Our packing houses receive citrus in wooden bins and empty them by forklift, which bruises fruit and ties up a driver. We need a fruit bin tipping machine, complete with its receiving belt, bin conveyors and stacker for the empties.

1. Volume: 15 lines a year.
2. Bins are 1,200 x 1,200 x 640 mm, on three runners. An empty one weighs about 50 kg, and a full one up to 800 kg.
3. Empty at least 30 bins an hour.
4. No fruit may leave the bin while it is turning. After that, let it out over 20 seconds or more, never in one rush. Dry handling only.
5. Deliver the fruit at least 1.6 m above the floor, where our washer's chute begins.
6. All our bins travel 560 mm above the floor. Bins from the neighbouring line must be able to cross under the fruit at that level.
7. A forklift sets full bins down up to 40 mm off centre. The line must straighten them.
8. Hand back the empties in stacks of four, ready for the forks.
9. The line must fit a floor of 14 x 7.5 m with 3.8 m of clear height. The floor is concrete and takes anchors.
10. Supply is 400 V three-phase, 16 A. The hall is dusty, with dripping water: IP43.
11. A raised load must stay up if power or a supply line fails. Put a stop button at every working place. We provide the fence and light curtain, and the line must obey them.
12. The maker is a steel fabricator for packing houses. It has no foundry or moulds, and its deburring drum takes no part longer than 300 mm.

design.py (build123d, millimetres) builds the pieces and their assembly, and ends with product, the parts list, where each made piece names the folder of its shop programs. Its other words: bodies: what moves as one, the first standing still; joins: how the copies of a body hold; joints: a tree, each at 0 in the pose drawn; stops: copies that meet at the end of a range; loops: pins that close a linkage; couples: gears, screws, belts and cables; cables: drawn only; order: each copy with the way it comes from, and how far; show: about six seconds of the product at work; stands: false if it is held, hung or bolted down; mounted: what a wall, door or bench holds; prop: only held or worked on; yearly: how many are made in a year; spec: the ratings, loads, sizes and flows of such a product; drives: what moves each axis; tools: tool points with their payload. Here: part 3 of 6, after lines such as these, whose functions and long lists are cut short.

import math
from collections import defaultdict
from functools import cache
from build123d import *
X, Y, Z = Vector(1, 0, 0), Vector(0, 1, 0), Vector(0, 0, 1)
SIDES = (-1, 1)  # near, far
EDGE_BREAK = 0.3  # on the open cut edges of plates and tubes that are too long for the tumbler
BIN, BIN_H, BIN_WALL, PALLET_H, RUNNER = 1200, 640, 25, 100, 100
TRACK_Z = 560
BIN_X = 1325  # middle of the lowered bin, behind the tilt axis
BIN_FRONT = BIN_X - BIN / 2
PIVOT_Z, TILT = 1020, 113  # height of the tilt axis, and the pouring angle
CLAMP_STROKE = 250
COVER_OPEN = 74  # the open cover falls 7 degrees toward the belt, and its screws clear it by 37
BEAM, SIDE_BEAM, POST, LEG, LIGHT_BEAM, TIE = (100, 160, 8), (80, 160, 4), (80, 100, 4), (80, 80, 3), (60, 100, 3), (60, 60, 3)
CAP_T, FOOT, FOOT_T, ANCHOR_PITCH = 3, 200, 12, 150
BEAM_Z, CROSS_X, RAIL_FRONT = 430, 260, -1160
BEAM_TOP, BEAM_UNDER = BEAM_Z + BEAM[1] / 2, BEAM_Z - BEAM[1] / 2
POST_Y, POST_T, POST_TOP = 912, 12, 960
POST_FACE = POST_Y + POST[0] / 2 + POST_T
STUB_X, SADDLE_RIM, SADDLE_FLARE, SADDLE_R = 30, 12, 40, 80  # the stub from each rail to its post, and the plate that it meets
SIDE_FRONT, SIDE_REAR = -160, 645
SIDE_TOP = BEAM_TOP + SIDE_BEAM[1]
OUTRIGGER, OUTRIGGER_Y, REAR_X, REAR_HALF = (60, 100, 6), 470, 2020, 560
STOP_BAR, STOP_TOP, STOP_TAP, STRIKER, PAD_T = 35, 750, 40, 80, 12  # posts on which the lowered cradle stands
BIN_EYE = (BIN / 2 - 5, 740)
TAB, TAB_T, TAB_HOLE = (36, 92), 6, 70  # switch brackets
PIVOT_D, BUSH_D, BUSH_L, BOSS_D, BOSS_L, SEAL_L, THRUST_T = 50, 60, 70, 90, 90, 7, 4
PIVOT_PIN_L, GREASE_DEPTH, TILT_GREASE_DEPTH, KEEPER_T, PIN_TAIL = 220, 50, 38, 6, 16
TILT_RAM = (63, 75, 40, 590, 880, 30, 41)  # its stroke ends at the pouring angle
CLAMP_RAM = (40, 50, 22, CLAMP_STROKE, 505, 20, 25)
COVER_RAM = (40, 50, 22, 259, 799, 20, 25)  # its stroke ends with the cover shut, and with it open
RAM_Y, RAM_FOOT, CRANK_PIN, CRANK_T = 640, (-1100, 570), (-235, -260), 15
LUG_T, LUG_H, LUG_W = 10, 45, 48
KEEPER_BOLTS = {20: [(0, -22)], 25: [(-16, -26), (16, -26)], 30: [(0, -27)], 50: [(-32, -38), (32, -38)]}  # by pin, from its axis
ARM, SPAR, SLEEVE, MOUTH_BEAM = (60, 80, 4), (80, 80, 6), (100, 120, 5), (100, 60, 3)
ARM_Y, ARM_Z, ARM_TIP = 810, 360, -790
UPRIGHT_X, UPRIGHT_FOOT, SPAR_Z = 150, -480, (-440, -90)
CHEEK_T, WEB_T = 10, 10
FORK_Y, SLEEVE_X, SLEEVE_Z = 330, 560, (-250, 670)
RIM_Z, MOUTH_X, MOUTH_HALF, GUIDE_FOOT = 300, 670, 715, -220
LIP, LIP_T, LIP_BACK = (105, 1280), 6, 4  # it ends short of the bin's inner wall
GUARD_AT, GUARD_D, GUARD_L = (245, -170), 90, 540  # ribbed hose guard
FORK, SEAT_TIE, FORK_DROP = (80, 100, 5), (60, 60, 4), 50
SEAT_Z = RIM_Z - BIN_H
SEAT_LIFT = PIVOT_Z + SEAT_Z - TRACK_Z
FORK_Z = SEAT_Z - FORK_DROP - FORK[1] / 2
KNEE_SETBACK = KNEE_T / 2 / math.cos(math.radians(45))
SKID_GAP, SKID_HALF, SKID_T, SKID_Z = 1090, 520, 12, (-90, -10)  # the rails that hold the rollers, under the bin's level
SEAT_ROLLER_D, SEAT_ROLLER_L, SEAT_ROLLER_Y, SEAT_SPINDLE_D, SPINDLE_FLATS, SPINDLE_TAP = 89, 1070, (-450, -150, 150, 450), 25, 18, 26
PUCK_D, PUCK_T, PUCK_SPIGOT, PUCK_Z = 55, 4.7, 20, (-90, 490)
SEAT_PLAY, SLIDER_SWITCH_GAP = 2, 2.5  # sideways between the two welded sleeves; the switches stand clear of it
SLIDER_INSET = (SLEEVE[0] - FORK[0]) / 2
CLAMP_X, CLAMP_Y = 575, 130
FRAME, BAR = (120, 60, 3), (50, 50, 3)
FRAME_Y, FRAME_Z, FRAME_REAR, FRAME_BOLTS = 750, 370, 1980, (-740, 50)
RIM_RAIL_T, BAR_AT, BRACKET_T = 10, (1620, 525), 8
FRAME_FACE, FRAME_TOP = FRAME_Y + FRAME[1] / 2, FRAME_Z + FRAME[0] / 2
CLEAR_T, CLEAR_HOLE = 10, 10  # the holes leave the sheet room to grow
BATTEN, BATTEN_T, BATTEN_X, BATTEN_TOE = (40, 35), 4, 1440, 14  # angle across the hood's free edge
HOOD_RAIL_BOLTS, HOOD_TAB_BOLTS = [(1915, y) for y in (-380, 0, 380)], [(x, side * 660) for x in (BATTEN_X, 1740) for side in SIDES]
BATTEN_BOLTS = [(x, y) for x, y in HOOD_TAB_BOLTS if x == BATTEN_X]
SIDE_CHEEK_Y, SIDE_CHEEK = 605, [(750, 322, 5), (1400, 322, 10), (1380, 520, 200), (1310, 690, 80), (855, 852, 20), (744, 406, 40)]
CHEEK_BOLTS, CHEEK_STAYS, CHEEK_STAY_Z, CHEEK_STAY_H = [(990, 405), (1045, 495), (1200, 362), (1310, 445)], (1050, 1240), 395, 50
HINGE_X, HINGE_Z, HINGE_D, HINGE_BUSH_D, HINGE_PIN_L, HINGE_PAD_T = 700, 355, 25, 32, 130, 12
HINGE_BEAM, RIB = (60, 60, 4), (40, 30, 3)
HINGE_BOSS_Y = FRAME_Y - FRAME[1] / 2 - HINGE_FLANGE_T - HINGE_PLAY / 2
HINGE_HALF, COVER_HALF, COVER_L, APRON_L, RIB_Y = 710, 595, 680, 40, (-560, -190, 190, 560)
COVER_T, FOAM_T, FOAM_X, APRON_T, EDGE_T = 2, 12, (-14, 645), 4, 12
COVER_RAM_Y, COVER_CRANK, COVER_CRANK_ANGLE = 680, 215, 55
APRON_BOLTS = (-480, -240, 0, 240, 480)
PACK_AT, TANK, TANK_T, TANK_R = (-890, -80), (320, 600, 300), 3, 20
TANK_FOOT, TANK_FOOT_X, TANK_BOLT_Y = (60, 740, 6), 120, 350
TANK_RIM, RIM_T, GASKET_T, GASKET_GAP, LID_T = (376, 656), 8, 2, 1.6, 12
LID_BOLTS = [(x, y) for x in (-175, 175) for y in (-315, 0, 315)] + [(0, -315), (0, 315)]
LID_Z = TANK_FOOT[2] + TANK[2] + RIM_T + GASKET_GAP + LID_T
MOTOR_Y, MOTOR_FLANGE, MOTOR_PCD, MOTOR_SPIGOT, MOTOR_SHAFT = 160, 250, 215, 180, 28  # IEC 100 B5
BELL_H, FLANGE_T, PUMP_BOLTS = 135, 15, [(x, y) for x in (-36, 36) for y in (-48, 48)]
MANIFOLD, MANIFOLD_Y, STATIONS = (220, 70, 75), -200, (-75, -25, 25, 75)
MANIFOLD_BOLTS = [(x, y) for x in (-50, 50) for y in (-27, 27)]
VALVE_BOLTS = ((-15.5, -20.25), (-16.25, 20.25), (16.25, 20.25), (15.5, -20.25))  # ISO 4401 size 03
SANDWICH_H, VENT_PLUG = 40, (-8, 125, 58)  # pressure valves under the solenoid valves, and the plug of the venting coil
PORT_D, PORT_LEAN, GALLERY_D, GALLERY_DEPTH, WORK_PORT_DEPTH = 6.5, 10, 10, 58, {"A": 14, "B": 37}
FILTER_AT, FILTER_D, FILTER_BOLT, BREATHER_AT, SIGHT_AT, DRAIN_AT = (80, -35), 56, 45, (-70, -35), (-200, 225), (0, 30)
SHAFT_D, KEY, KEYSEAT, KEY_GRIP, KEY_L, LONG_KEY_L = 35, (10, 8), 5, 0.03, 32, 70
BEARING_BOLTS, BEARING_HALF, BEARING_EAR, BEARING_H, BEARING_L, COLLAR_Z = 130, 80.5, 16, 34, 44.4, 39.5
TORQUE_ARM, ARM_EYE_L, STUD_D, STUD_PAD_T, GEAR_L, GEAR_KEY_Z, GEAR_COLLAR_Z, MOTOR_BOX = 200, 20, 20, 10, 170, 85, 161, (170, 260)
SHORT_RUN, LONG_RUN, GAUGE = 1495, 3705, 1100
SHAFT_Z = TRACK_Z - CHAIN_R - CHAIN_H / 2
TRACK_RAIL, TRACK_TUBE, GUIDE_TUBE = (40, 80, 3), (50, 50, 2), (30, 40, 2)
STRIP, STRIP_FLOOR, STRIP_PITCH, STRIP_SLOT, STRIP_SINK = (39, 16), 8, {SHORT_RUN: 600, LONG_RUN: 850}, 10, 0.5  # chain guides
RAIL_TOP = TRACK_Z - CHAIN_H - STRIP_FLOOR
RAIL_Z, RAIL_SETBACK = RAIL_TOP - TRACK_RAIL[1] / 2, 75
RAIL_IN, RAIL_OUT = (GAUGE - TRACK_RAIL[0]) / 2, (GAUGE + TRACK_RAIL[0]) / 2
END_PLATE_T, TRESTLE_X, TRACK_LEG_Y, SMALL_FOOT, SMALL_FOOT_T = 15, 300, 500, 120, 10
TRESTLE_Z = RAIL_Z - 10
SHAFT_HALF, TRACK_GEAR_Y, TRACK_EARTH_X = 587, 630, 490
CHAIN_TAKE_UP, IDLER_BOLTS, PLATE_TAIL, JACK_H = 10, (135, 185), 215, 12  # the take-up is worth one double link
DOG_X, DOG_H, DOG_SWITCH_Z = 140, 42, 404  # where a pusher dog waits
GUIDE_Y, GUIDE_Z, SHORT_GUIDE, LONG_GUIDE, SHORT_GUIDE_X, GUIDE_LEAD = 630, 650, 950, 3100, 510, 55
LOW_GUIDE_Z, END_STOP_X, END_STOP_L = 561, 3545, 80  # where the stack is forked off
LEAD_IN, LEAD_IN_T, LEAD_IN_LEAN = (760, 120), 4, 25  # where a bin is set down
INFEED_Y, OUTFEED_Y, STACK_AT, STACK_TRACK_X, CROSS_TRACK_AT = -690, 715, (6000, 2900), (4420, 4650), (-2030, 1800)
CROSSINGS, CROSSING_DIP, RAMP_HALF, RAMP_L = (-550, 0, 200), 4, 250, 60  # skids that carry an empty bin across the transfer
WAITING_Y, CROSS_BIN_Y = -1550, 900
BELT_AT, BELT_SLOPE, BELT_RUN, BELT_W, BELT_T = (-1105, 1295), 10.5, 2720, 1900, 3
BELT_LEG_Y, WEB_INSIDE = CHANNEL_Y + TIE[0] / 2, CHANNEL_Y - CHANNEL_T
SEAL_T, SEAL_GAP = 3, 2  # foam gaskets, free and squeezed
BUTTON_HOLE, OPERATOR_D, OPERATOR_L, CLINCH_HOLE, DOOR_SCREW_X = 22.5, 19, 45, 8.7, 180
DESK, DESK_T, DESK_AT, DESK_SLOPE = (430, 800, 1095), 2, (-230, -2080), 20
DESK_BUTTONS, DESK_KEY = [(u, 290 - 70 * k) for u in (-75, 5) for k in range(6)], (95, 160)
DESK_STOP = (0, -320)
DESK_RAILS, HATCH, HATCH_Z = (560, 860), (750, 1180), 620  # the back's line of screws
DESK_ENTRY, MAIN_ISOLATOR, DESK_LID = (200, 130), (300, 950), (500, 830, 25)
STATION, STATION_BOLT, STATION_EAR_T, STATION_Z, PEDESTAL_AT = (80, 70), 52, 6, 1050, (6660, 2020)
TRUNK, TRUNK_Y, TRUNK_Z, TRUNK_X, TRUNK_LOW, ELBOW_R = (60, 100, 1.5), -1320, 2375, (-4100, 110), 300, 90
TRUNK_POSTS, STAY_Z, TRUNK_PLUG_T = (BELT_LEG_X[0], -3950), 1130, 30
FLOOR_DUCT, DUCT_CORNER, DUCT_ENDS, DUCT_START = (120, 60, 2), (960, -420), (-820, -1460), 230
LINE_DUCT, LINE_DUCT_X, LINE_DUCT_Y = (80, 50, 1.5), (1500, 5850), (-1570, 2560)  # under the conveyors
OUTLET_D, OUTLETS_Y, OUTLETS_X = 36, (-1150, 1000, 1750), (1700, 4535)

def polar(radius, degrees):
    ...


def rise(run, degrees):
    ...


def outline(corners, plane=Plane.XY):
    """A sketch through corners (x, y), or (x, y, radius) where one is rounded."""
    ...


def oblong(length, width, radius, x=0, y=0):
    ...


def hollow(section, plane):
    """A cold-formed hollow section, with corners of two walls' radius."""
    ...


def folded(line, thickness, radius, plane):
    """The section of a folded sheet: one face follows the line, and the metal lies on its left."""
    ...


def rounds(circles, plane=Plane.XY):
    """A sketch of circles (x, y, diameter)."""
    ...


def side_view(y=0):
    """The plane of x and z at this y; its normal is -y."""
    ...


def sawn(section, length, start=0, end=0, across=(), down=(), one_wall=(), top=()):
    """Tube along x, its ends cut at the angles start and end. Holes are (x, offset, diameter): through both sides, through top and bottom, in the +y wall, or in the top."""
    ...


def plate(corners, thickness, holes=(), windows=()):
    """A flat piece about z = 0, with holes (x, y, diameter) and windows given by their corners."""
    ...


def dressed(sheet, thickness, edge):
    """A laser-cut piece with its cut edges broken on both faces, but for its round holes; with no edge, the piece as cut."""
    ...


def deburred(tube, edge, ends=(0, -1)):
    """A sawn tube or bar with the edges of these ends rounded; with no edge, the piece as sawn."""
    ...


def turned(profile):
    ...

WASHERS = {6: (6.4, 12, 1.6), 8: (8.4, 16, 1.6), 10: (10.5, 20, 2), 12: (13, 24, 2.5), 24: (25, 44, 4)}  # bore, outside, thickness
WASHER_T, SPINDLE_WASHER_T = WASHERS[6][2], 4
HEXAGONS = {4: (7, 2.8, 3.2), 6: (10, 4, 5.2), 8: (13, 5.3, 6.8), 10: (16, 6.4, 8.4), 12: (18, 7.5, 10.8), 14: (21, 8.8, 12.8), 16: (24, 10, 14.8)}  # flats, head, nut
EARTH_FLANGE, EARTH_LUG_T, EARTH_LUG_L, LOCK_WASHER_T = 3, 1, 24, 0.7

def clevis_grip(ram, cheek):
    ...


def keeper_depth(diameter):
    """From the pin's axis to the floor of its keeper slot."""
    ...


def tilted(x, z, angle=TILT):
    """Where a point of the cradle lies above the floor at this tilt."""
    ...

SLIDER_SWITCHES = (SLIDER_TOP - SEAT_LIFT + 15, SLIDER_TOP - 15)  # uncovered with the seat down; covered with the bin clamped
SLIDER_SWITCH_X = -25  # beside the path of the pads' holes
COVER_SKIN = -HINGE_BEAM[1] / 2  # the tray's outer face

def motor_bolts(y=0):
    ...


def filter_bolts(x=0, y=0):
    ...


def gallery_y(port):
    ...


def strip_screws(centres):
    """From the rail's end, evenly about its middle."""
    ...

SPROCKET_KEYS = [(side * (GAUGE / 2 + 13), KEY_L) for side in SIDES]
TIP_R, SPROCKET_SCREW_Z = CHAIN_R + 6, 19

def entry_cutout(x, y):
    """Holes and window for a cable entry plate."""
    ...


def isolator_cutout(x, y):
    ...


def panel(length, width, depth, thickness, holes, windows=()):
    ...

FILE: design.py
# ---------------------------------------------------------------- Desk: x back from its front, z up

def desk_height(x):
    return DESK[2] + rise(x, DESK_SLOPE)


def hatch_bolts():
    width, height = HATCH
    return [(width * (i / 3 - 0.5), HATCH_Z + height * (k / 4 - 0.5)) for i in range(4) for k in range(5) if i in (0, 3) or k in (0, 4)]


def round_hatch(margin):
    return oblong(HATCH[0] + 2 * margin, HATCH[1] + 2 * margin, 8, y=HATCH_Z)


@cache
def make_desk_shell(edge=EDGE_BREAK):
    """The top and the windows are cut last: other pieces cover their edges."""
    depth, width, height = DESK
    half = width / 2
    above = [(-1, height), (6, height), (6, desk_height(6)), (depth + 1, desk_height(depth + 1)), (depth + 1, 2 * height), (-1, 2 * height)]
    entry_bolts, entry_windows = entry_cutout(*DESK_ENTRY)
    trunking = oblong(TRUNK[1] + 1, TRUNK[0] + 1, 3, TRUNK_X[1] - DESK_AT[0], TRUNK_LOW)
    with BuildPart() as sheet:
        extrude(folded([(depth, half), (0, half), (0, -half), (depth, -half)], DESK_T, DESK_T, Plane.XY), desk_height(depth) + 10, dir=Z)
    with BuildPart() as shell:
        add(dressed(sheet.part, DESK_T, edge))
        extrude(outline(above, Plane.XZ), width, both=True, mode=Mode.SUBTRACT)
        for side, (holes, windows) in zip(SIDES, (isolator_cutout(*MAIN_ISOLATOR), (entry_bolts, [*entry_windows, trunking]))):
            wall = side_view(side * half)
            for opening in (rounds(holes, wall), *(outline(window, wall) for window in windows)):
                extrude(opening, DESK_T, dir=-Y * side, mode=Mode.SUBTRACT)
    return shell.part


@cache
def make_desk_frame(edge=EDGE_BREAK):
    """Set in behind the edges of the shell, on which the back stops when its gasket is squeezed."""
    half, top = DESK[1] / 2 - DESK_T, desk_height(DESK[0] - SEAL_GAP - DESK_T)
    tall = plate([(-half, DESK_T), (half, DESK_T), (half, top + 20), (-half, top + 20)], DESK_T, [(*at, CLINCH_HOLE) for at in hatch_bolts()], [round_hatch(-16)])
    with BuildPart() as frame:
        add(dressed(tall, DESK_T, edge))
        extrude(outline([(-DESK[1], top), (DESK[1], top), (DESK[1], 2 * top), (-DESK[1], 2 * top)]), DESK_T, both=True, mode=Mode.SUBTRACT)  # left square for the top's weld
    return frame.part


@cache
def make_desk_gasket():
    return plate(round_hatch(10), SEAL_T, [(*at, 7) for at in hatch_bolts()], [round_hatch(-10)])


@cache
def make_desk_floor():
    return plate(oblong(DESK[0] - 2 * DESK_T, DESK[1] - 2 * DESK_T, DESK_T, DESK[0] / 2), DESK_T, [(x, y, 12) for x in (60, DESK[0] - 60) for y in (-330, 330)])  # for M10 floor anchors


@cache
def make_desk_top(edge=EDGE_BREAK):
    return dressed(panel(*DESK_LID, DESK_T, [(*at, BUTTON_HOLE) for at in (*DESK_BUTTONS, DESK_KEY, DESK_STOP)]), DESK_T, edge)


@cache
def make_desk_back(edge=EDGE_BREAK):
    return dressed(plate(oblong(DESK[1], HATCH[1] + 40, 8, y=HATCH_Z), DESK_T, [(*at, 7) for at in hatch_bolts()]), DESK_T, edge)


@cache
def make_clinch_nut():
    return turned([(6, -0.9), (CLINCH_HOLE, -0.9), (CLINCH_HOLE, 0), (11, 0), (11, 4), (6, 4)])


# ---------------------------------------------------------------- Trunking

@cache
def make_trunking_run(edge=EDGE_BREAK):
    return deburred(sawn(TRUNK, TRUNK_X[1] - TRUNK_X[0] - ELBOW_R), edge, ends=[0])


@cache
def make_trunking_drop():
    return sawn(TRUNK, TRUNK_Z - TRUNK_LOW - 2 * ELBOW_R)


@cache
def make_trunking_tail():
    return sawn(TRUNK, TRUNK_Y - ELBOW_R - DESK_AT[1] - DESK[1] / 2 + 10)


@cache
def make_trunking_plug():
    """Closes the tail's mouth round the mains cable; sealant fills the gap that is left."""
    width, height, wall = TRUNK
    return plate(oblong(height - 2 * wall, width - 2 * wall, wall), TRUNK_PLUG_T, [(0, 0, MAINS_D + 1)])


def elbow(section):
    """A quarter turn about z, from +x to +y."""
    with BuildPart() as bend:
        revolve(hollow(section, Plane((ELBOW_R, 0, 0), x_dir=X, z_dir=-Y)), Axis.Z, 90)
    return bend.part


@cache
def make_flat_elbow():
    return elbow((TRUNK[1], TRUNK[0], TRUNK[2]))


@cache
def make_riser_elbow():
    return elbow(TRUNK)


@cache
def make_trunking_post():
    return sawn(TIE, TRUNK_Z - TRUNK[1] / 2 - SMALL_FOOT_T)


@cache
def make_post_stay():
    return sawn(GUIDE_TUBE, -TRUNK_Y - BELT_LEG_Y - TIE[0])


def on_edge(section):
    """A duct's section as it lies in the saw for its mitres."""
    width, height, wall = section
    return height, width, wall


@cache
def make_long_floor_duct(edge=EDGE_BREAK):
    return deburred(sawn(on_edge(FLOOR_DUCT), DUCT_CORNER[0] - DUCT_ENDS[0], end=45), edge, ends=[0])


@cache
def make_short_floor_duct():
    return sawn(on_edge(FLOOR_DUCT), DUCT_CORNER[1] - DUCT_ENDS[1], start=-45, end=45)


@cache
def make_desk_floor_duct(edge=EDGE_BREAK):
    return deburred(sawn(on_edge(FLOOR_DUCT), DUCT_CORNER[0] - DUCT_START, end=45), edge, ends=[0])


@cache
def make_infeed_duct(edge=EDGE_BREAK):
    return deburred(sawn(on_edge(LINE_DUCT), LINE_DUCT_X[0] - DUCT_START, end=45), edge, ends=[0])


@cache
def make_cross_duct():
    start, end = LINE_DUCT_Y
    return sawn(on_edge(LINE_DUCT), end - start, start=-45, end=-45, down=[(y - start, 0, OUTLET_D) for y in OUTLETS_Y])


@cache
def make_stacker_duct(edge=EDGE_BREAK):
    start, end = LINE_DUCT_X
    return deburred(sawn(on_edge(LINE_DUCT), end - start, start=-45, down=[(x - start, 0, OUTLET_D) for x in OUTLETS_X]), edge, ends=[-1])


@cache
def make_duct_grommet():
    """Its flange lies on the wall at z = 0."""
    inside, grip = OUTLET_D - 5, OUTLET_D + 0.08
    return turned([(inside, 2), (OUTLET_D + 6, 2), (OUTLET_D + 6, 0), (grip, 0), (grip, -4), (OUTLET_D - 2, -5), (inside, -5)])


# ---------------------------------------------------------------- Where the pieces go, and in what order

PLACES, BODIES = defaultdict(list), defaultdict(list, frame=[])
JOINS, JOINTS, LOOPS, COUPLES, STOPS, DRIVES, CABLES, MOUNTED = [], [], [], [], [], [], [], []


def run(start, way, up=Z):
    """Lays a piece's x along way, from start."""
    return Location(Plane(start, x_dir=way, z_dir=up))


def facing(at, normal, x_dir=None):
    """Lays a piece's z along normal."""
    return Location(Plane(at, x_dir=x_dir or (X if abs(Vector(normal).X) < 0.5 else Y), z_dir=normal))


def upright(x, y, z=0):
    """Stands a plate up, its outline in x and z."""
    return facing((x, y, z), -Y)


def listed(vector):
    return [round(value, 4) for value in vector]


class Unit:
    """Pieces that are built up together, with their own axes, and the steps that put them there."""

    def __init__(self, name, frame=Location(), body="frame", steps=None):
        self.name, self.frame, self.body, self.steps = name, frame, body, [] if steps is None else steps

    def within(self, frame):
        """The same unit, measured from other axes."""
        return Unit(self.name, frame, self.body, self.steps)

    def point(self, at):
        return (self.frame * Pos(Vector(at))).position

    def way(self, way):
        return (self.point(way) - self.frame.position).normalized()

    def add(self, piece, place, body=None, **joins):
        PLACES[piece].append(self.frame * place)
        copy = f"{piece}-{len(PLACES[piece])}"
        BODIES[body or self.body].append(copy)
        JOINS.extend([copy, other, kind] for kind, others in joins.items() for other in ([others] if isinstance(others, str) else others))
        return copy

    def step(self, copies, way, travel=200, path=(), **words):
        if way:
            words.update({"from": listed(self.way(way)), "travel": travel})
        if path:
            words["path"] = [listed(self.way(move) * move.length) for move in path]
        self.steps.append({"put": list(copies), **words})
        return copies

    def put(self, piece, place, way=None, travel=200, body=None, path=(), **joins):
        return self.step([self.add(piece, place, body, **joins)], way, travel, path)[0]

    def put_all(self, piece, places, way, travel=200, body=None, **joins):
        return self.step([self.add(piece, place, body, **joins) for place in places], way, travel)

    def take(self, other, way=None, travel=200, path=(), **words):
        """Brings in a unit that was built aside."""
        self.steps.append({"group": other.name, "steps": other.steps})
        self.step(["@" + other.name], way, travel, path, **words)

    def bolt(self, size, heads, way, grip=None, body=None, room=5):
        """Bolts whose heads bear at these points and face this way; with a grip, nuts on the other side. Every thread takes medium thread locker."""
        diameter, length = size
        bolts = self.put_all(f"Bolt M{diameter}x{length}", [facing(at, way) for at in heads], way, length + room, body)
        if grip:
            self.put_all(f"Nut M{diameter}", [facing(Vector(at) - way * grip, -way) for at in heads], -way, length - grip + room, body)
        return bolts

    def cap(self, piece, tube, end, way, x_dir=None):
        return self.put(piece, facing(Vector(end) + way * CAP_T / 2, way, x_dir), way, 30, weld=tube)

    def foot(self, piece, thickness, x, y, leg):
        MOUNTED.append(self.put(piece, Pos(x, y, thickness / 2), -Z, 30, weld=leg))

    def lugs(self, piece, foot, way, axis, tube, grip=clevis_grip(CLAMP_RAM, LUG_T)):
        """A pair of lugs, grip wide outside, for a small cylinder's eye or a finger; returns the middle of their pin."""
        for side in SIDES:
            self.put(piece, run(Vector(foot) + axis * side * (grip - LUG_T) / 2, way, axis), way, 80, weld=tube)
        return Vector(foot) + way * LUG_H

    def pin(self, at, out, toward, body=None, ram=CLAMP_RAM, grip=None):
        """A cylinder's pin, pushed in against out, with its keeper on the side toward; a finger's lugs have a grip of their own."""
        kind, usual = ("Tilt", clevis_grip(ram, CRANK_T)) if ram is TILT_RAM else ("Clevis", clevis_grip(ram, LUG_T))
        half, across = (grip or usual) / 2, out.cross(toward)
        tip = at + out * (half - usual - 2)
        self.put(f"{kind} pin", facing(tip, out, across), out, 2 * half + 10, body)
        if ram is TILT_RAM:
            self.put("Grease nipple", facing(tip, -out), -out, 20, body)
        self.put(f"{kind} keeper", facing(at + out * (half + KEEPER_T / 2), out, across), None, body=body, path=[toward * (ram[5] / 2 - keeper_depth(ram[5]) + 1), out * 60])
        self.bolt((8, 16), [at + out * (half + KEEPER_T) - toward * KEEPER_BOLTS[ram[5]][0][1]], out, body=body, room=45)

    def button_screws(self, heads, way):
        """Each on a washer, on the face of a clear sheet."""
        self.put_all("Washer M8", [facing(at, way) for at in heads], way, 20)
        self.put_all("Button screw M8x20", [facing(Vector(at) + way * WASHERS[8][2], way) for at in heads], way, 25)

    def stop_station(self, name):
        """On a plate whose face is z = 0."""
        self.put("Stop station", Location(), Z, 60)
        self.bolt((6, 12), [(side * STATION_BOLT, 0, STATION_EAR_T) for side in SIDES], Z)
        self.put("Stop button", Pos(0, 0, STATION[1]), Z, OPERATOR_L + 10)
        ENDS[name] = self.within(self.frame * facing((0, -OPERATOR_D / 2, STATION[1] / 2), -Y))

    def sensor(self, name, piece, at, way, reach):
        """A sensor screwed through the wall whose back is at this point; its face stands reach beyond it, looking along way."""
        self.put(piece, facing(Vector(at) + way * reach, -way), -way, reach + 5)
        self.put("Sensor nut", facing(at, -way), -way, 80 - reach)
        ENDS[name] = self.within(self.frame * facing(Vector(at) + way * (reach - 72), -way))

    def earth_stud(self, name, at, out, along, wall):
        """Welded on before painting, with its lug pointing along."""
        self.put("Earth stud", facing(at, out), out, 25, weld=wall)
        ENDS[f"{name} earth"] = self.within(self.frame * facing(Vector(at) + out * EARTH_FLANGE, out, along))

    def earth_lug(self, name):
        on_stud = self.within(ENDS[f"{name} earth"].frame)
        on_stud.put("Earth lug", Location(), Z, 20)
        on_stud.put("Lock washer", Pos(0, 0, EARTH_LUG_T), Z, 20)
        on_stud.put("Nut M6", Pos(0, 0, EARTH_LUG_T + LOCK_WASHER_T), Z, 20)

    def joint(self, name, kind, on, at, axis, moves=None, **words):
        JOINTS.append({"name": name, "type": kind, "on": on, "moves": moves or name, "at": listed(self.point(at)), "axis": listed(self.way(axis)), **words})

    def points(self, *spots):
        return [self.point(at) for at in spots]


CRADLE = Pos(0, 0, PIVOT_Z) * Rot(0, -TILT, 0)
COVER = CRADLE * Pos(HINGE_X, 0, HINGE_Z) * Rot(0, -COVER_OPEN, 0)
PACK = Pos(*PACK_AT, BEAM_TOP)
BELT = Pos(BELT_AT[0], 0, BELT_AT[1]) * Rot(0, BELT_SLOPE, 0)
STACKER = Pos(*STACK_AT, 0)
ENDS = {}  # where each cable or hose ends, by the name of what it feeds
line = Unit("line")


def pinned_cylinder(unit, name, kind, foot, head, on, driven, path):
    """A cylinder pinned at foot on one body and at head on the body that it moves."""
    along = (head - foot).normalized()
    up = along.cross(Y) * (1 if along.X > 0 else -1)
    pair = [unit.add(f"{kind} barrel", run(foot, along, up), f"{name} barrel"), unit.add(f"{kind} rod", run(head, along, up), f"{name} rod")]
    unit.step(pair, None, path=path)
    unit.joint(f"{name} barrel", "hinge", on, foot, Y)
    ram = {"Tilt": TILT_RAM, "Clamp": CLAMP_RAM, "Cover": COVER_RAM}[kind]
    out = (head - foot).length - ram[4]
    unit.joint(f"{name} rod", "slide", f"{name} barrel", head, along, range=[round(-out, 1), round(ram[3] - out, 1)])
    LOOPS.append({"between": [f"{name} rod", driven], "at": listed(unit.point(head)), "axis": listed(Y)})
    ENDS[name] = Unit(name, unit.frame * run(foot, along, up), f"{name} barrel")
    return pair

def build_base():
    base = Unit("base")
    half, rear_face = POST_Y + SIDE_BEAM[0] / 2, CROSS_X + BEAM[0] / 2
    cross = base.put("Cross beam", run((CROSS_X, -half, BEAM_Z), Y))
    bearers = base.put_all("Tank bearer", [run((PACK_AT[0] + side * TANK_FOOT_X, BEAM[0] / 2 - RAM_Y, BEAM_TOP - TIE[1] / 2), Y) for side in SIDES], Z)
    for x, bearer in zip(SIDES, bearers):
        base.put_all("Bearer liner", [Pos(PACK_AT[0] + x * TANK_FOOT_X, PACK_AT[1] + side * TANK_BOLT_Y, BEAM_TOP - TIE[1] / 2) for side in SIDES], Z, 80, weld=bearer)
    outriggers = base.put_all("Outrigger", [run((rear_face, side * OUTRIGGER_Y, BEAM_UNDER + LIGHT_BEAM[1] / 2), X) for side in SIDES], X, weld=cross)
    rear = base.put("Rear beam", run((REAR_X, -REAR_HALF, BEAM_UNDER + LIGHT_BEAM[1] / 2), Y), X, weld=outriggers)
    for side, outrigger in zip(SIDES, outriggers):
        out = Y * side
        rail = base.put("Base rail", run((RAIL_FRONT, side * RAM_Y, BEAM_Z), X), out, 500, weld=[cross, *bearers])
        stub = base.put("Post stub", run((STUB_X, side * (RAM_Y + BEAM[0] / 2), BEAM_Z), out), out, weld=rail)
        beam = base.put("Side beam", run((SIDE_FRONT, side * POST_Y, BEAM_TOP + SIDE_BEAM[1] / 2), X), Z, weld=cross)
        post = base.put("Pivot post", run((0, side * POST_Y, SIDE_TOP), Z, X), Z, weld=beam)
        base.cap("Post cap", post, (0, side * POST_Y, POST_TOP), Z, Y)
        base.put("Post plate", upright(0, side * (POST_FACE - POST_T / 2), PIVOT_Z), out, 100, weld=[beam, post])
        base.put("Saddle plate", upright(0, side * (POST_Y - (POST[0] + POST_T) / 2), PIVOT_Z), Z, 800, weld=[beam, post, cross, stub])
        for face in SIDES:
            base.put("Anchor lug", upright(RAM_FOOT[0], side * RAM_Y + face * (TILT_RAM[6] + 1 + CRANK_T) / 2, RAM_FOOT[1]), Z, weld=rail)
        base.cap("Beam cap", cross, (CROSS_X, side * half, BEAM_Z), out)
        base.cap("Beam cap", rail, (RAIL_FRONT, side * RAM_Y, BEAM_Z), -X)
        for x, way in ((SIDE_FRONT, -X), (SIDE_REAR, X)):
            base.cap("Side beam cap", beam, (x, side * POST_Y, BEAM_TOP + SIDE_BEAM[1] / 2), way)
        for piece, x, y, tube in (("Short leg", RAIL_FRONT + 50, RAM_Y, rail), ("Tall leg", SIDE_REAR - 50, POST_Y, beam), ("Short leg", REAR_X - 15, OUTRIGGER_Y, rear)):
            base.foot("Foot plate", FOOT_T, x, side * y, base.put(piece, run((x, side * y, FOOT_T), Z, X), -Z, weld=tube))
        post = base.put("Stop post", Pos(MOUTH_X, side * OUTRIGGER_Y, STOP_TOP), Z, weld=outrigger)
    up_at, down_at = Vector(-105, POST_Y - 22, BEAM_TOP), Vector(MOUTH_X, OUTRIGGER_Y + STOP_BAR / 2, STOP_TOP - 10)
    base.put("Switch tab", run(up_at, -Z, Y), -Z, weld=beam)
    base.put("Switch tab", run(down_at, Y), Y, 60, weld=post)
    base.put("Eye bracket", facing((REAR_X, *BIN_EYE), X, Y), Z, weld=rear)
    base.earth_stud("base", (PACK_AT[0], -RAM_Y - BEAM[0] / 2, BEAM_Z), -Y, -X, "Base rail-1")
    base.earth_lug("base")
    for side in SIDES:
        screw, at = Unit(f"stop screw {side + 2}"), Vector(MOUTH_X, side * OUTRIGGER_Y, 0)
        head = screw.put("Bolt M16x50", Pos(at + Z * (PIVOT_Z + GUIDE_FOOT - PAD_T - HEXAGONS[16][1])))  # set so that the rollers lie level with the chains
        screw.put("Nut M16", Pos(at + Z * STOP_TOP), -Z, 50)
        base.take(screw, Z, 40)
        STOPS.append({"joint": "tilt", "at": -TILT, "between": [f"Striker pad-{1 + (side > 0)}", head]})
    base.sensor("cradle up", "Proximity switch", up_at + (0, TAB_T / 2, -TAB_HOLE), -Y, 45)  # sees the far leg at the pouring angle
    base.sensor("cradle down", "Proximity switch", down_at + (0, TAB_HOLE, -TAB_T / 2), Z, 54)  # sees the lower mouth beam land
    base.sensor("bin present", "Photocell", (REAR_X + TAB_T / 2, *BIN_EYE), -X, 20)  # sees the bin's leading corner, over the rollers
    return base


def build_seat():
    seat = Unit("seat", CRADLE, "seat")
    tie = seat.put("Seat tie", run((CLAMP_X, FORK[0] / 2 - FORK_Y, FORK_Z), Y))
    forks = []
    for side in SIDES:
        y = side * FORK_Y
        forks.append(seat.put("Seat fork", run((SLEEVE_X + KNEE_SETBACK, y, FORK_Z), X), Y * side, weld=tie))
        knee = seat.put("Knee plate", run((SLEEVE_X, y, FORK_Z), X + Z, Z - X), Z, weld=[forks[-1], tie])
        slider = seat.put("Seat slider", run((SLEEVE_X, y, FORK_Z + KNEE_SETBACK), Z, X), Z, weld=[knee, tie])
        seat.lugs("Lug", (CLAMP_X, side * CLAMP_Y, FORK_Z + SEAT_TIE[1] / 2), Z, Y, tie)
    seat.put_all("Seat skid", [facing((BIN_X + side * (SKID_GAP + SKID_T) / 2, 0, SEAT_Z), X, Y) for side in SIDES], Z, weld=forks)
    axles = [Vector(BIN_X, y, SEAT_Z - SEAT_ROLLER_D / 2) for y in SEAT_ROLLER_Y]
    for at, name in zip(axles, ("near seat drive", "near seat roller", "far seat roller", "far seat drive")):
        kind, place = "Motor" if name.endswith("drive") else "Seat", facing(at, X, Y)
        pair = seat.step([seat.add(f"{kind} spindle", place), seat.add(f"{kind} roller", place, name)], Z)
        seat.joint(name, "hinge", "seat", at, -X)
        if kind == "Motor":
            # 0.12 kW at 70%: 0.14 m/s and 600 N each; a full bin asks 420 N of the two
            DRIVES.append({"joint": name, "by": pair, "rated": 26, "peak": 40, "speed": 180, "brake": True})
    for side in SIDES:
        way, ends = X * side, [at + X * side * (SKID_GAP / 2 + SKID_T) for at in axles]
        seat.put_all("Spindle washer", [facing(at, way) for at in ends], way, 20)
        seat.bolt((10, 25), [at + way * SPINDLE_WASHER_T for at in ends], way)
    for side, slider in zip(SIDES, ("Seat slider-1", "Seat slider-2")):
        for pad, way, reach in (("Slide pad", X, FORK[1] / 2), ("Slide pad", -X, FORK[1] / 2), ("Side pad", Y * side, FORK[0] / 2)):
            seat.put_all(pad, [facing(Vector(SLEEVE_X, side * FORK_Y, z) + way * reach, -way) for z in PUCK_Z], way, 20, press=slider)
    seat.joint("clamp", "slide", "cradle", (SLEEVE_X, 0, 0), Z, "seat", range=[-SEAT_LIFT, CLAMP_STROKE - SEAT_LIFT])
    return seat


def build_cover():
    cover = Unit("cover", COVER, "cover")
    beam = cover.put("Hinge beam", run((0, -HINGE_HALF, 0), Y))
    rib_z, edge_x = COVER_SKIN + RIB[1] / 2, COVER_L - RIB[0] / 2
    ribs = cover.put_all("Cover rib", [run((HINGE_BEAM[0] / 2, y, rib_z), X) for y in RIB_Y], X, weld=beam)
    cover.put("Cover edge", Pos(edge_x, 0, COVER_SKIN + EDGE_T / 2), X, weld=ribs)
    tray_copy = cover.put("Cover tray", Pos(0, 0, COVER_SKIN - COVER_T / 2), -Z, weld=[beam, *ribs])  # stitch welds
    bosses = []
    for side in SIDES:
        for face in SIDES:
            cover.put("Cover crank", upright(0, side * (COVER_RAM_Y + face * (COVER_RAM[6] + 1 + LUG_T) / 2)), Y * side, 100, weld=beam)
        bosses.append(cover.put("Hinge boss", facing((0, side * HINGE_BOSS_Y, 0), -Y * side), Y * side, 60, weld=beam))
    for side, boss in zip(SIDES, bosses):
        cover.put("Hinge bush", facing((0, side * HINGE_BOSS_Y, 0), -Y * side), Y * side, 50, press=boss)
    cover.put("Cover pad", Pos(0, 0, COVER_SKIN - COVER_T - FOAM_T / 2), -Z, glue=tray_copy)
    back = COVER_SKIN + EDGE_T  # the apron is clamped behind the edge, out of the fruit's way
    cover.put("Apron", Pos(edge_x, 0, back + APRON_T / 2), Z)
    cover.put("Apron bar", Pos(edge_x, 0, back + 1.5 * APRON_T), Z)
    cover.bolt((6, 16), [(edge_x, y, back + 2 * APRON_T) for y in APRON_BOLTS], Z)
    cover.joint("cover", "hinge", "cradle", (0, 0, 0), -Y, range=[-COVER_OPEN, 0])
    return cover


def build_mouth_frame():
    frame = Unit("mouth frame", CRADLE, "cradle")
    end = frame.put("Frame end", run((FRAME_REAR, -FRAME_Y, FRAME_Z), Y, X))
    frame.put("Rim rail", Pos(FRAME_REAR, 0, RIM_Z + RIM_RAIL_T / 2), -Z, weld=end)
    members = [frame.put(piece, run((ARM_TIP, side * FRAME_Y, FRAME_Z), X, Y * side), Y * side, weld=end) for side, piece in zip(SIDES, ("Frame side", "Far frame side"))]
    bar = frame.put("Cross bar", run((BAR_AT[0], -FRAME_FACE, BAR_AT[1]), Y), Z)
    anchors = []
    for side, member in zip(SIDES, members):
        frame.put_all("Frame liner", [upright(x, side * FRAME_Y, FRAME_Z) for x in FRAME_BOLTS], Y * side, 80, weld=member)
        frame.put("Bar bracket", upright(BAR_AT[0], side * (FRAME_FACE + BRACKET_T / 2), BAR_AT[1]), Y * side, weld=[member, bar])
        frame.put("Hinge pad", upright(HINGE_X, side * (FRAME_FACE + HINGE_PAD_T / 2), HINGE_Z), Y * side, weld=member)
        frame.cap("Frame cap", member, (ARM_TIP, side * FRAME_Y, FRAME_Z), -X, Z)
        anchors.append(frame.lugs("Cream lug", (BAR_AT[0], side * COVER_RAM_Y, BAR_AT[1] + BAR[1] / 2), Z, Y, bar))
        frame.put_all("Hood tab", [facing((x, y, RIM_Z + RIM_RAIL_T / 2), Z, X * side) for x, y in HOOD_TAB_BOLTS if y * side > 0], -Z, 60, weld=member)
        back = side * (SIDE_CHEEK_Y + CLEAR_T + BRACKET_T)
        stays = frame.put_all("Cheek stay", [run((x, back, CHEEK_STAY_Z), Y * side, X) for x in CHEEK_STAYS], -Y * side, 60, weld=member)
        frame.put("Cheek plate", upright(0, back - side * BRACKET_T / 2), -Y * side, 60, weld=stays)
    crank_angles = {"cover open": COVER_CRANK_ANGLE + COVER_OPEN, "cover shut": COVER_CRANK_ANGLE}
    tabs = {name: Vector(HINGE_X + rise(FRAME_TOP + TAB_HOLE - HINGE_Z, 90 - angle), FRAME_Y, FRAME_TOP) for name, angle in crank_angles.items()}
    frame.put_all("Red switch tab", [run(at, Z, Y) for at in tabs.values()], Z, weld=members[1])
    hood_z = RIM_Z + RIM_RAIL_T
    frame.put("Mouth hood", Pos(0, 0, hood_z + CLEAR_T / 2), path=[Z * 2, -X * 1100, -Z * 200])
    frame.button_screws([(*at, hood_z + CLEAR_T) for at in (*HOOD_RAIL_BOLTS, *HOOD_TAB_BOLTS) if at not in BATTEN_BOLTS], Z)
    frame.put("Hood batten", Pos(0, 0, hood_z + CLEAR_T), Z)
    seats = [Vector(*at, hood_z + CLEAR_T + BATTEN_T) for at in BATTEN_BOLTS]
    frame.put_all("Washer M8", [Pos(at) for at in seats], Z, 20)
    frame.bolt((8, 25), [at + Z * WASHERS[8][2] for at in seats], Z)
    for side in SIDES:
        frame.put("Side cheek", upright(0, side * (SIDE_CHEEK_Y + CLEAR_T / 2)), Z, 700)
        frame.button_screws([(x, side * SIDE_CHEEK_Y, z) for x, z in CHEEK_BOLTS], -Y * side)
    frame.take(build_cover(), Z, 600)
    crank_x, crank_z = polar(COVER_CRANK, COVER_CRANK_ANGLE + COVER_OPEN)
    for side, anchor, name in zip(SIDES, anchors, ("near cover", "far cover")):
        face, out = FRAME_FACE + HINGE_PAD_T, Y * side
        frame.put("Hinge pin", run((HINGE_X, side * (face + PIN_TAIL - HINGE_PIN_L), HINGE_Z), -X * side, out), out, HINGE_PIN_L)
        frame.put("Hinge keeper", upright(HINGE_X, side * (face + KEEPER_T / 2), HINGE_Z), -Z, 30)
        frame.bolt((8, 16), [(HINGE_X + x, side * (face + KEEPER_T), HINGE_Z + z) for x, z in KEEPER_BOLTS[HINGE_D]], out)
        head = Vector(HINGE_X + crank_x, side * COVER_RAM_Y, HINGE_Z + crank_z)
        pair = pinned_cylinder(frame, name, "Cover", anchor, head, "cradle", "cover", [Z * 200])
        frame.pin(anchor, -out, -Z)
        frame.pin(head, -out, -Vector(crank_x, 0, crank_z).normalized(), "cover")
    for name, at in tabs.items():
        frame.sensor(name, "Proximity switch", at + (0, TAB_T / 2, TAB_HOLE), -Y, 44)
    STOPS.extend({"joint": "cover", "at": at, "between": pair[::-1]} for at in (-COVER_OPEN, 0))
    # 2 x 40/22, reduced to 110 bar; they shut the cover with their rod sides, on an arm of 166 mm, and are throttled to open it in 25 s, as fast as the belt takes the fruit
    DRIVES.append({"joint": "cover", "by": pair, "rated": 2850, "peak": 3150, "speed": 15, "brake": True})
    return frame


def build_cradle():
    cradle = Unit("cradle", CRADLE, "cradle")
    inner = ARM_Y - ARM[0] / 2 - CHEEK_T
    spars = cradle.put_all("Cradle spar", [run((UPRIGHT_X, -inner, z), Y) for z in SPAR_Z], None)
    sleeves, bosses, uprights = [], [], []
    for side in SIDES:
        out = Y * side
        web = cradle.put("Cradle web", upright(0, side * FORK_Y), X, weld=spars)
        sleeves.append(cradle.put("Seat sleeve", run((SLEEVE_X, side * FORK_Y, SLEEVE_Z[0]), Z, X * side), X, weld=web))
        for face in SIDES:
            cradle.put("Tilt crank", upright(0, side * (RAM_Y + face * (TILT_RAM[6] + 1 + CRANK_T) / 2)), -X, weld=spars)
        inside = cradle.put("Pivot cheek", upright(0, side * (inner + CHEEK_T / 2)), out, weld=spars)
        post = cradle.put("Cradle upright", run((UPRIGHT_X, side * ARM_Y, UPRIGHT_FOOT), Z, X), out, weld=inside)
        outside = cradle.put("Pivot cheek", upright(0, side * (ARM_Y + (ARM[0] + CHEEK_T) / 2)), out, weld=post)
        bosses.append(cradle.put("Pivot boss", facing((0, side * (ARM_Y - BOSS_L / 2), 0), out), out, weld=[inside, outside]))
        leg = cradle.put("Cradle leg", run((UPRIGHT_X, side * ARM_Y, ARM_Z), -X), -X, weld=post)
        cradle.put_all("Frame liner", [upright(x, side * ARM_Y, FRAME_Z) for x in FRAME_BOLTS], out, 80, weld=leg)
        cradle.put("Leg shoe", upright(FRAME_BOLTS[0], side * (ARM_Y + (ARM[0] + BRACKET_T) / 2), FRAME_Z), out, weld=leg)
        cradle.cap("Leg cap", leg, (ARM_TIP, side * ARM_Y, ARM_Z), -X)
        cradle.cap("Leg cap", post, (UPRIGHT_X, side * ARM_Y, UPRIGHT_FOOT), -Z, Y)
        uprights.append(post)
    ring = cradle.put("Guard ring", upright(GUARD_AT[0], -ARM_Y, GUARD_AT[1]), X, weld=uprights[0])
    beam_z = (RIM_Z - MOUTH_BEAM[1] / 2, GUIDE_FOOT + MOUTH_BEAM[1] / 2)
    beams = cradle.put_all("Mouth beam", [run((MOUTH_X, -MOUTH_HALF, z), Y) for z in beam_z], X, weld=sleeves)
    anchors = [cradle.lugs("Lug", (MOUTH_X - MOUTH_BEAM[0] / 2, side * CLAMP_Y, beam_z[0]), -X, Y, beams[0]) for side in SIDES]
    cradle.put("Bin guide plate", Pos(MOUTH_X + MOUTH_BEAM[0] / 2, 0, GUIDE_FOOT), X, weld=beams)  # stitch welds
    cradle.put_all("Striker pad", [Pos(MOUTH_X, side * OUTRIGGER_Y, GUIDE_FOOT - PAD_T / 2) for side in SIDES], -Z, 60, weld=beams[1])
    cradle.put("Mouth lip", Pos(BIN_FRONT + BIN_WALL - LIP_BACK - LIP[0] / 2, 0, RIM_Z + LIP_T / 2), Z, weld=beams[0])
    for side, boss in zip(SIDES, bosses):
        out = Y * side
        cradle.put("Pivot bush", facing((0, side * (ARM_Y - BUSH_L / 2), 0), out), out, 100, press=boss)
        for way in (out, -out):
            cradle.put("Wiper seal", facing(out * ARM_Y + way * (BUSH_L / 2 + 1.5), way), way, 20, press=boss)
    cradle.step([cradle.add("Hose guard", facing((GUARD_AT[0], -ARM_Y - 30, GUARD_AT[1]), Y), snap=[ring, "Cradle web-1"])], None, in_place="threaded")
    cradle.take(build_seat(), -Z, 850)
    for side, anchor, name in zip(SIDES, anchors, ("near clamp", "far clamp")):
        head = Vector(CLAMP_X, side * CLAMP_Y, FORK_Z + SEAT_TIE[1] / 2 + LUG_H)
        pair = pinned_cylinder(cradle, name, "Clamp", anchor, head, "cradle", "seat", [-X * 110, Z * 900])
        cradle.pin(anchor, -Y * side, X)
        cradle.pin(head, -Y * side, -Z, "seat")
    # 2 x 40/22 on the rod side, reduced to 120 bar; a full bin asks 18.2 kN, with a friction of 0.4 at pads 580 apart
    DRIVES.append({"joint": "clamp", "by": pair, "rated": 19500, "peak": 21000, "speed": 79, "brake": True})
    for name, z in zip(("seat down", "seat up"), SLIDER_SWITCHES):
        cradle.sensor(name, "Flush switch", (SLEEVE_X + SLIDER_SWITCH_X, FORK_Y - SLEEVE[0] / 2, z), Y, SLIDER_INSET - SLIDER_SWITCH_GAP)
    cradle.take(build_mouth_frame(), Z, 400)
    for side in SIDES:
        for x, doubler, length in zip(FRAME_BOLTS, (BRACKET_T, 0), (150, 140)):
            cradle.bolt((16, length), [(x, side * (ARM_Y + ARM[0] / 2 + doubler), FRAME_Z)], Y * side, FRAME[1] + ARM[0] + doubler)
    cradle.joint("tilt", "hinge", "frame", (0, 0, 0), -Y, "cradle", range=[-TILT, 0])
    return cradle


def fit_cradle():
    line.take(build_cradle(), path=[Z * 50, -X * 150, Z * 1200])  # its legs come down ahead of the stubs
    crank_x, crank_z = tilted(*CRANK_PIN)
    for side, name in zip(SIDES, ("near tilt", "far tilt")):
        out, pin_end = Y * side, POST_FACE + PIN_TAIL - PIVOT_PIN_L
        line.put("Thrust washer", facing((0, side * (ARM_Y + BOSS_L / 2 + 0.5), PIVOT_Z), out), -X, 150)
        line.put("Pivot pin", run((0, side * pin_end, PIVOT_Z), -X * side, out), out, PIVOT_PIN_L + 10)
        line.put("Pivot keeper", upright(0, side * (POST_FACE + KEEPER_T / 2), PIVOT_Z), -Z, 30)
        line.bolt((10, 20), [(x, side * (POST_FACE + KEEPER_T), PIVOT_Z + z) for x, z in KEEPER_BOLTS[PIVOT_D]], out)
        line.put("Grease nipple", facing((0, side * pin_end, PIVOT_Z), -out), -out, 20)
        foot, head = Vector(RAM_FOOT[0], side * RAM_Y, RAM_FOOT[1]), Vector(crank_x, side * RAM_Y, crank_z)
        pair = pinned_cylinder(line, name, "Tilt", foot, head, "frame", "cradle", [Z * 60])
        line.pin(foot, -out, -Z, ram=TILT_RAM)
        line.pin(head, -out, X.rotate(Axis.Y, -TILT), "cradle", TILT_RAM)
    STOPS.append({"joint": "tilt", "at": 0, "between": pair[::-1]})
    # 2 x 63 bore at 140 bar on an arm of 187 mm or more from lift-off to the pouring angle; the relief valve opens at 160 bar
    DRIVES.append({"joint": "tilt", "by": pair, "rated": 15000, "peak": 17500, "speed": 4.5, "brake": True})
    held = line.within(CRADLE)
    held.put("Bin", Pos(BIN_X, 0, SEAT_Z), -Y, 1500, "bin")
    held.joint("bin change", "slide", "seat", (BIN_X, 0, SEAT_Z), Y, "bin", range=[0, 1500], loose=True)


def build_power_pack():
    pack = Unit("power pack", PACK)
    floor, top = TANK_FOOT[2], TANK_FOOT[2] + TANK[2]
    end_x = TANK[0] / 2 - 2 * TANK_T
    shell = pack.put("Tank shell", Pos(0, 0, floor))
    ends = [pack.put(piece, facing((side * end_x, 0, floor), X, Y), X * side, weld=shell) for piece, side in (("Tank front", -1), ("Tank back", 1))]
    pack.put("Drain socket", facing((end_x + TANK_T / 2, DRAIN_AT[0], floor + DRAIN_AT[1]), X), X, 30, weld=ends[1])
    pack.put("Tank rim", Pos(0, 0, top + RIM_T / 2), Z, weld=[shell, *ends])
    pack.put_all("Tank foot", [Pos(side * TANK_FOOT_X, 0, floor / 2) for side in SIDES], -Z, weld=shell)
    sight = Vector(-end_x - TANK_T / 2, SIGHT_AT[0], floor + SIGHT_AT[1])
    pack.put("Sight boss", facing(sight - X * PAD_T / 2, -X), -X, 30, weld=ends[0])
    pack.put("Sight glass", facing(sight - X * PAD_T, -X), -X, 30)
    pack.put("Tank gasket", Pos(0, 0, top + RIM_T + GASKET_GAP / 2), Z)

    lid = Unit("tank lid", PACK * Pos(0, 0, LID_Z))
    lid.put("Tank lid", Pos(0, 0, -LID_T / 2))
    lid.put("Manifold", Pos(0, MANIFOLD_Y, 0), Z)
    lid.bolt((8, 25), [(x, MANIFOLD_Y + y, -LID_T) for x, y in MANIFOLD_BOLTS], -Z)
    lid.put("Hose nipple", facing((0, MANIFOLD_Y + gallery_y("P"), 0), -Z), -Z, 40)
    lid.put("Bell housing", Pos(0, MOTOR_Y, 0), Z, BELL_H + 20)
    pump_at, motor_at = Vector(0, MOTOR_Y, -BELL_H), Vector(0, MOTOR_Y, FLANGE_T)
    lid.step([lid.add("Gear pump", Pos(pump_at)), lid.add("Pump shaft", Pos(pump_at), "pump")], -Z)
    lid.bolt((6, 25), [pump_at + (x, y, -15) for x, y in PUMP_BOLTS], -Z)
    lid.put("Strainer", facing(pump_at - Z * 85, -Z), -Z, 30)
    lid.put("Pump coupling", Pos(motor_at - Z * 5), Z, body="pump")
    lid.step([lid.add("Pump motor", Pos(motor_at)), lid.add("Pump rotor", Pos(motor_at), "pump")], Z)
    lid.bolt((12, 45), [(x, y, 2 * FLANGE_T) for x, y in motor_bolts(MOTOR_Y)], Z)
    lid.joint("pump", "hinge", "frame", motor_at, Z)
    pack.take(lid, Z, 330)
    pack.bolt((6, 20), [(x, y, LID_Z) for x, y in LID_BOLTS], Z)

    on_lid = pack.within(lid.frame)
    on_lid.put("Return filter", Pos(*FILTER_AT, 0), Z, 280)
    on_lid.bolt((8, 20), [(x, y, 10) for x, y in filter_bolts(*FILTER_AT)], Z)
    on_lid.put("Breather", Pos(*BREATHER_AT, 0), Z, 30)
    low = MANIFOLD[2] - GALLERY_DEPTH
    for piece, end, port in (("Port plug", -1, "T"), ("Port plug", 1, "P"), ("Hose nipple", 1, "T"), ("Pressure gauge", -1, "P")):
        on_lid.put(piece, facing((end * MANIFOLD[0] / 2, MANIFOLD_Y + gallery_y(port), low), X * end, Z), X * end, 20)
    on_lid.put_all("Hose nipple", [facing((x, MANIFOLD_Y - MANIFOLD[1] / 2, MANIFOLD[2] - depth), -Y) for x in STATIONS for depth in WORK_PORT_DEPTH.values()], -Y, 20)
    # Tilt, clamp, cover and stack lift, at 160, 120, 110 and 50 bar; the pump idles through the relief valve until its coil is fed
    on_lid.put("Relief valve", Pos(STATIONS[0], MANIFOLD_Y, MANIFOLD[2]), Z)
    on_lid.put_all("Reducing valve", [Pos(x, MANIFOLD_Y, MANIFOLD[2]) for x in STATIONS[1:]], Z)
    on_lid.put_all("Solenoid valve", [Pos(x, MANIFOLD_Y, MANIFOLD[2] + SANDWICH_H) for x in STATIONS], Z)
    on_lid.put_all("Cap screw M5x70", [Pos(station + x, MANIFOLD_Y + y, MANIFOLD[2] + SANDWICH_H + 22) for station in STATIONS for x, y in VALVE_BOLTS], Z, 125)
    return pack


def fit_power_pack():
    line.take(build_power_pack(), Z, 700)
    line.within(PACK).bolt((10, 80), [(x * TANK_FOOT_X, y * TANK_BOLT_Y, TANK_FOOT[2]) for x in SIDES for y in SIDES], Z, TANK_FOOT[2] + TIE[1])


def fit_bearing(unit, at, out, body):
    unit.step([unit.add("Bearing housing", facing(at, out, X)), unit.add("Bearing ring", facing(at, out, Z), body)], out, 100)
    unit.bolt((14, 30), [at + out * BEARING_EAR + X * side * BEARING_BOLTS / 2 for side in SIDES], out)


def fit_set_screws(unit, points, way, body, travel=25):
    """Set screws whose tips bear on the shaft at these points of its axis."""
    unit.put_all("Set screw M8x10", [facing(at + way * (SHAFT_D / 2 + 10), way) for at in points], way, travel, body)


def fit_gearmotor(unit, kind, at, out, body, shaft):
    """Hangs a gearmotor on its shaft, with the torque arm over its stud; on the far side the worm lies below."""
    unit.put("Long key", run(at + out * GEAR_KEY_Z + Z * (SHAFT_D / 2 - KEYSEAT), Y), Z, 20, body, press=shaft)
    pair = unit.step([unit.add(f"{kind} gearmotor", facing(at, out, X)), unit.add(f"{kind} drive sleeve", facing(at, out, Z), body)], out, GEAR_L + 20)
    fit_set_screws(unit, [at + out * GEAR_COLLAR_Z], out.cross(Z), body)
    ENDS[body] = unit.within(unit.frame * facing(at, out, X))
    return pair


def lay_track(name, frame, length, motor_side, guides, watched, dogs=False, welded_on=None, path=(Z * 700,)):
    """A bin conveyor. guides: (side, piece, where it starts, level); welded_on adds what only this one has."""
    track, size = Unit(name, frame), "Short" if length == SHORT_RUN else "Long"
    trestles = [TRESTLE_X, length - TRESTLE_X] + [length / 2] * (size == "Long")
    bars = track.put_all("Trestle bar", [run((x, -RAIL_IN, TRESTLE_Z), Y) for x in trestles], None)
    rails = {}
    for side in SIDES:
        rails[side] = track.put(f"{size} track rail", run((RAIL_SETBACK, side * GAUGE / 2, RAIL_Z), X), Y * side, weld=bars)
        y = side * (RAIL_IN - END_PLATE_T / 2)
        track.put("Shaft plate", upright(0, y, SHAFT_Z), -Y * side, 60, weld=rails[side])
        track.put("Idler pad", facing((length, y, RAIL_Z), Y, -X), -Y * side, 60, weld=rails[side])
    jack = Vector(trestles[1] + (TRACK_TUBE[0] - END_PLATE_T) / 2, 0, TRESTLE_Z + TRACK_TUBE[1] / 2 + JACK_H)
    jacks = [jack + Y * side * (RAIL_IN - 1.5 * END_PLATE_T) for side in SIDES]
    track.put_all("Jack block", [facing(at, X, Y) for at in jacks], Z, 60, weld=bars[1])
    eyes = [Vector(trestles[k] + TRACK_TUBE[0] / 2, 0, TRESTLE_Z) for k in watched]
    for k, at in zip(watched, eyes):
        track.put("Switch tab", run(at, X), X, 60, weld=bars[k])
    home = Vector(DOG_X, -motor_side * (RAIL_OUT + TAB_T / 2), DOG_SWITCH_Z + TAB_HOLE)
    if dogs:
        track.put("Switch tab", run(home, -Z, Y), -Y * motor_side, 60, weld=rails[-motor_side])
    feet = [(x, side * TRACK_LEG_Y, bar) for x, bar in zip(trestles, bars) for side in SIDES]
    legs = track.step([track.add("Trestle leg", run((x, y, SMALL_FOOT_T), Z, X), weld=bar) for x, y, bar in feet], -Z, 60)
    MOUNTED.extend(track.step([track.add("Small foot", Pos(x, y, SMALL_FOOT_T / 2), weld=leg) for (x, y, _), leg in zip(feet, legs)], -Z, 30))
    out = Y * motor_side
    pad = track.put("Track stud pad", upright(TORQUE_ARM, motor_side * (RAIL_OUT + STUD_PAD_T / 2), RAIL_Z), out, 60, weld=rails[motor_side])
    track.put("Track stud", facing((TORQUE_ARM, motor_side * (RAIL_OUT + STUD_PAD_T), SHAFT_Z), out), out, 60, weld=pad)
    track.earth_stud(name, (TRACK_EARTH_X, motor_side * RAIL_OUT, SHAFT_Z), out, X, rails[motor_side])
    tubes = {}
    for side, piece, start, level in guides:
        spots = (150, SHORT_GUIDE - 150) if piece == "Short guide" else (200, LONG_GUIDE / 2, LONG_GUIDE - 200)
        bracket = "Guide bracket" if level == GUIDE_Z else "Low guide bracket"
        brackets = track.put_all(bracket, [facing((start + x, 0, 0), X * side, Y * side) for x in spots], Y * side, 60, weld=rails[side])
        tubes[side] = track.put(piece, run((start, side * GUIDE_Y, level), X, Y * side), Z, 60, weld=brackets)
    if welded_on:
        welded_on(track, rails, tubes)
    track.earth_lug(name)
    for end, at in zip(("eye", "end eye"), eyes):
        track.sensor(f"{name} {end}", "Photocell", at + (TAB_HOLE, 0, -TAB_T / 2), Z, 30)
    if dogs:
        track.sensor(f"{name} dog", "Proximity switch", home - out * TAB_T / 2 - Z * TAB_HOLE, out, 10)  # sees the dog at home
    track.put_all(f"{size} wear strip", [Pos(RAIL_SETBACK, side * GAUGE / 2, RAIL_TOP) for side in SIDES], Z, 60)
    track.put_all("Sunk screw M5x12", [Pos(RAIL_SETBACK + x, side * GAUGE / 2, RAIL_TOP + STRIP_FLOOR - STRIP_SINK) for side in SIDES for x in strip_screws(length)], Z, 30)
    for side in SIDES:
        way, face = -Y * side, RAIL_IN - 2 * END_PLATE_T
        track.put("Idler plate", facing((length, side * (face + END_PLATE_T / 2), SHAFT_Z), Y, -X), way, 60)
        seats = [Vector(length - x, side * face, RAIL_Z) for x in IDLER_BOLTS]
        track.put_all("Washer M12", [facing(at, way) for at in seats], way, 20)
        track.bolt((12, 30), [at + way * WASHERS[12][2] for at in seats], way)
    for side, at in zip(SIDES, jacks):
        screw = Unit(f"{name} jack screw {side + 2}", frame)
        screw.put("Bolt M12x100", facing((length - PLATE_TAIL - 100, at.Y, at.Z), -X))
        screw.put("Nut M12", facing(at - X * END_PLATE_T / 2, -X), X, 100)
        track.take(screw, -X, 78)
    sprockets = {}
    for x, body, piece, plates in ((length, f"{name} idler", "Idle shaft", 2), (0, name, "Drive shaft", 1)):
        centre, seats = Vector(x, 0, SHAFT_Z), [Y * side * (RAIL_IN - plates * END_PLATE_T) for side in SIDES]
        for seat in seats:
            fit_bearing(track, centre + seat, -seat.normalized(), body)
        shaft = track.put(piece, run(centre, Y * motor_side), Y * motor_side, 2 * SHAFT_HALF, body)
        fit_set_screws(track, [centre + seat - seat.normalized() * COLLAR_Z for seat in seats], Z, body)
        track.put_all("Key", [run(centre + (0, y, SHAFT_D / 2 - KEYSEAT), Y) for y, _ in SPROCKET_KEYS], Z, 20, body, press=shaft)
        for side in SIDES:
            out = Y * side
            sprockets[x, side] = track.put("Sprocket", facing(centre + out * GAUGE / 2, out, Z), out, 230, body)
            fit_set_screws(track, [centre + out * (GAUGE / 2 + SPROCKET_SCREW_Z)], out.cross(Z), body)
        track.joint(body, "hinge", "frame", centre, Y)
    chains = track.step([track.add(f"{size} dog chain" if dogs else f"{size} chain", Pos(0, side * GAUGE / 2, SHAFT_Z)) for side in SIDES], None, in_place="wound")  # laid on open and closed with a connecting link
    COUPLES.extend({"follows": f"{name} idler", "drive": name, "between": [sprockets[length, side], sprockets[0, side]], "belt": loop} for side, loop in zip(SIDES, chains))
    pair = fit_gearmotor(track, "Chain", Vector(0, motor_side * TRACK_GEAR_Y, SHAFT_Z), Y * motor_side, name, shaft)
    # 1.1 kW through 60:1 at 65%: 23 rpm and 0.14 m/s; a full bin asks 100 Nm on the wear strips, and an empty one 30 Nm at the tip of the dogs
    DRIVES.append({"joint": name, "by": pair, "rated": 230, "peak": 290, "speed": 140, "brake": True})
    line.take(track, path=path)
    return chains


def both(piece, start, level=GUIDE_Z):
    return [(side, piece, start, level) for side in SIDES]


def weld_lead_ins(track, rails, guides):
    lean, height = polar(1, 90 - LEAD_IN_LEAN)
    for side in SIDES:
        normal = X.cross(Vector(0, side * lean, height))
        foot = Vector(SHORT_GUIDE_X + SHORT_GUIDE / 2, side * (GUIDE_Y - GUIDE_TUBE[1] / 2 + 2 * GUIDE_TUBE[2] + LEAD_IN_T), GUIDE_Z + GUIDE_TUBE[0] / 2)
        track.put("Lead-in", facing(foot + normal * side * LEAD_IN_T / 2, normal), Z, 60, weld=guides[side])


def weld_crossing(track, rails, guides):
    """Two of the skids lie under the crossing bin's runners."""
    middle = STACK_TRACK_X[0] - BIN_X
    track.put_all("Crossing skid", [facing((middle + x, 0, 0), X, Y) for x in CROSSINGS], Z, 100, weld=list(rails.values()))
    track.put_all("Entry ramp", [facing((middle + side * RAMP_HALF, 0, 0), X, Y) for side in SIDES], Y, 60, weld=rails[1])


def weld_end_stops(track, rails, guides):
    for side in SIDES:
        track.put("End stop", upright(END_STOP_X, side * (RAIL_OUT + PAD_T / 2)), Y * side, 60, weld=rails[side])


def lay_tracks():
    """Bins ride on the chains; only the two conveyors that push an empty bin on to another have dogs."""
    stacking = [(-1, "Long guide", 500, GUIDE_Z), (1, "Short guide", 430, GUIDE_Z), (1, "Short guide", 1450, GUIDE_Z)]  # open on the near side where the outfeed meets it
    pick_up = both("Short guide", END_STOP_X - SHORT_GUIDE - 45, LOW_GUIDE_Z)
    infeed = lay_track("infeed", Pos(BIN_X, INFEED_Y) * Rot(0, 0, -90), SHORT_RUN, 1, both("Short guide", SHORT_GUIDE_X), [0], welded_on=weld_lead_ins)
    lay_track("outfeed", Pos(BIN_X, OUTFEED_Y + SHORT_RUN) * Rot(0, 0, -90), SHORT_RUN, -1, both("Short guide", SHORT_GUIDE_X), [1], dogs=True)
    lay_track("transfer", Pos(STACK_TRACK_X[0], STACK_AT[1]) * Rot(0, 0, 180), LONG_RUN, 1, stacking, [1], dogs=True, welded_on=weld_crossing)
    lay_track("stack track", Pos(STACK_TRACK_X[1], STACK_AT[1]), LONG_RUN, -1, pick_up, [2, 1], welded_on=weld_end_stops)
    line.put("Bin", Pos(BIN_X, WAITING_Y, TRACK_Z), Z, 200, rests=infeed)


def lay_cross_track():
    """Passes under the belt, lifted in over its low ties."""
    chains = lay_track("cross track", Pos(*CROSS_TRACK_AT) * Rot(0, 0, -90), LONG_RUN, 1, both("Long guide", 480), [0], path=[Z * 430, Y * 3500])
    line.put("Bin", Pos(CROSS_TRACK_AT[0], CROSS_BIN_Y, TRACK_Z), Y, 1500, rests=chains)
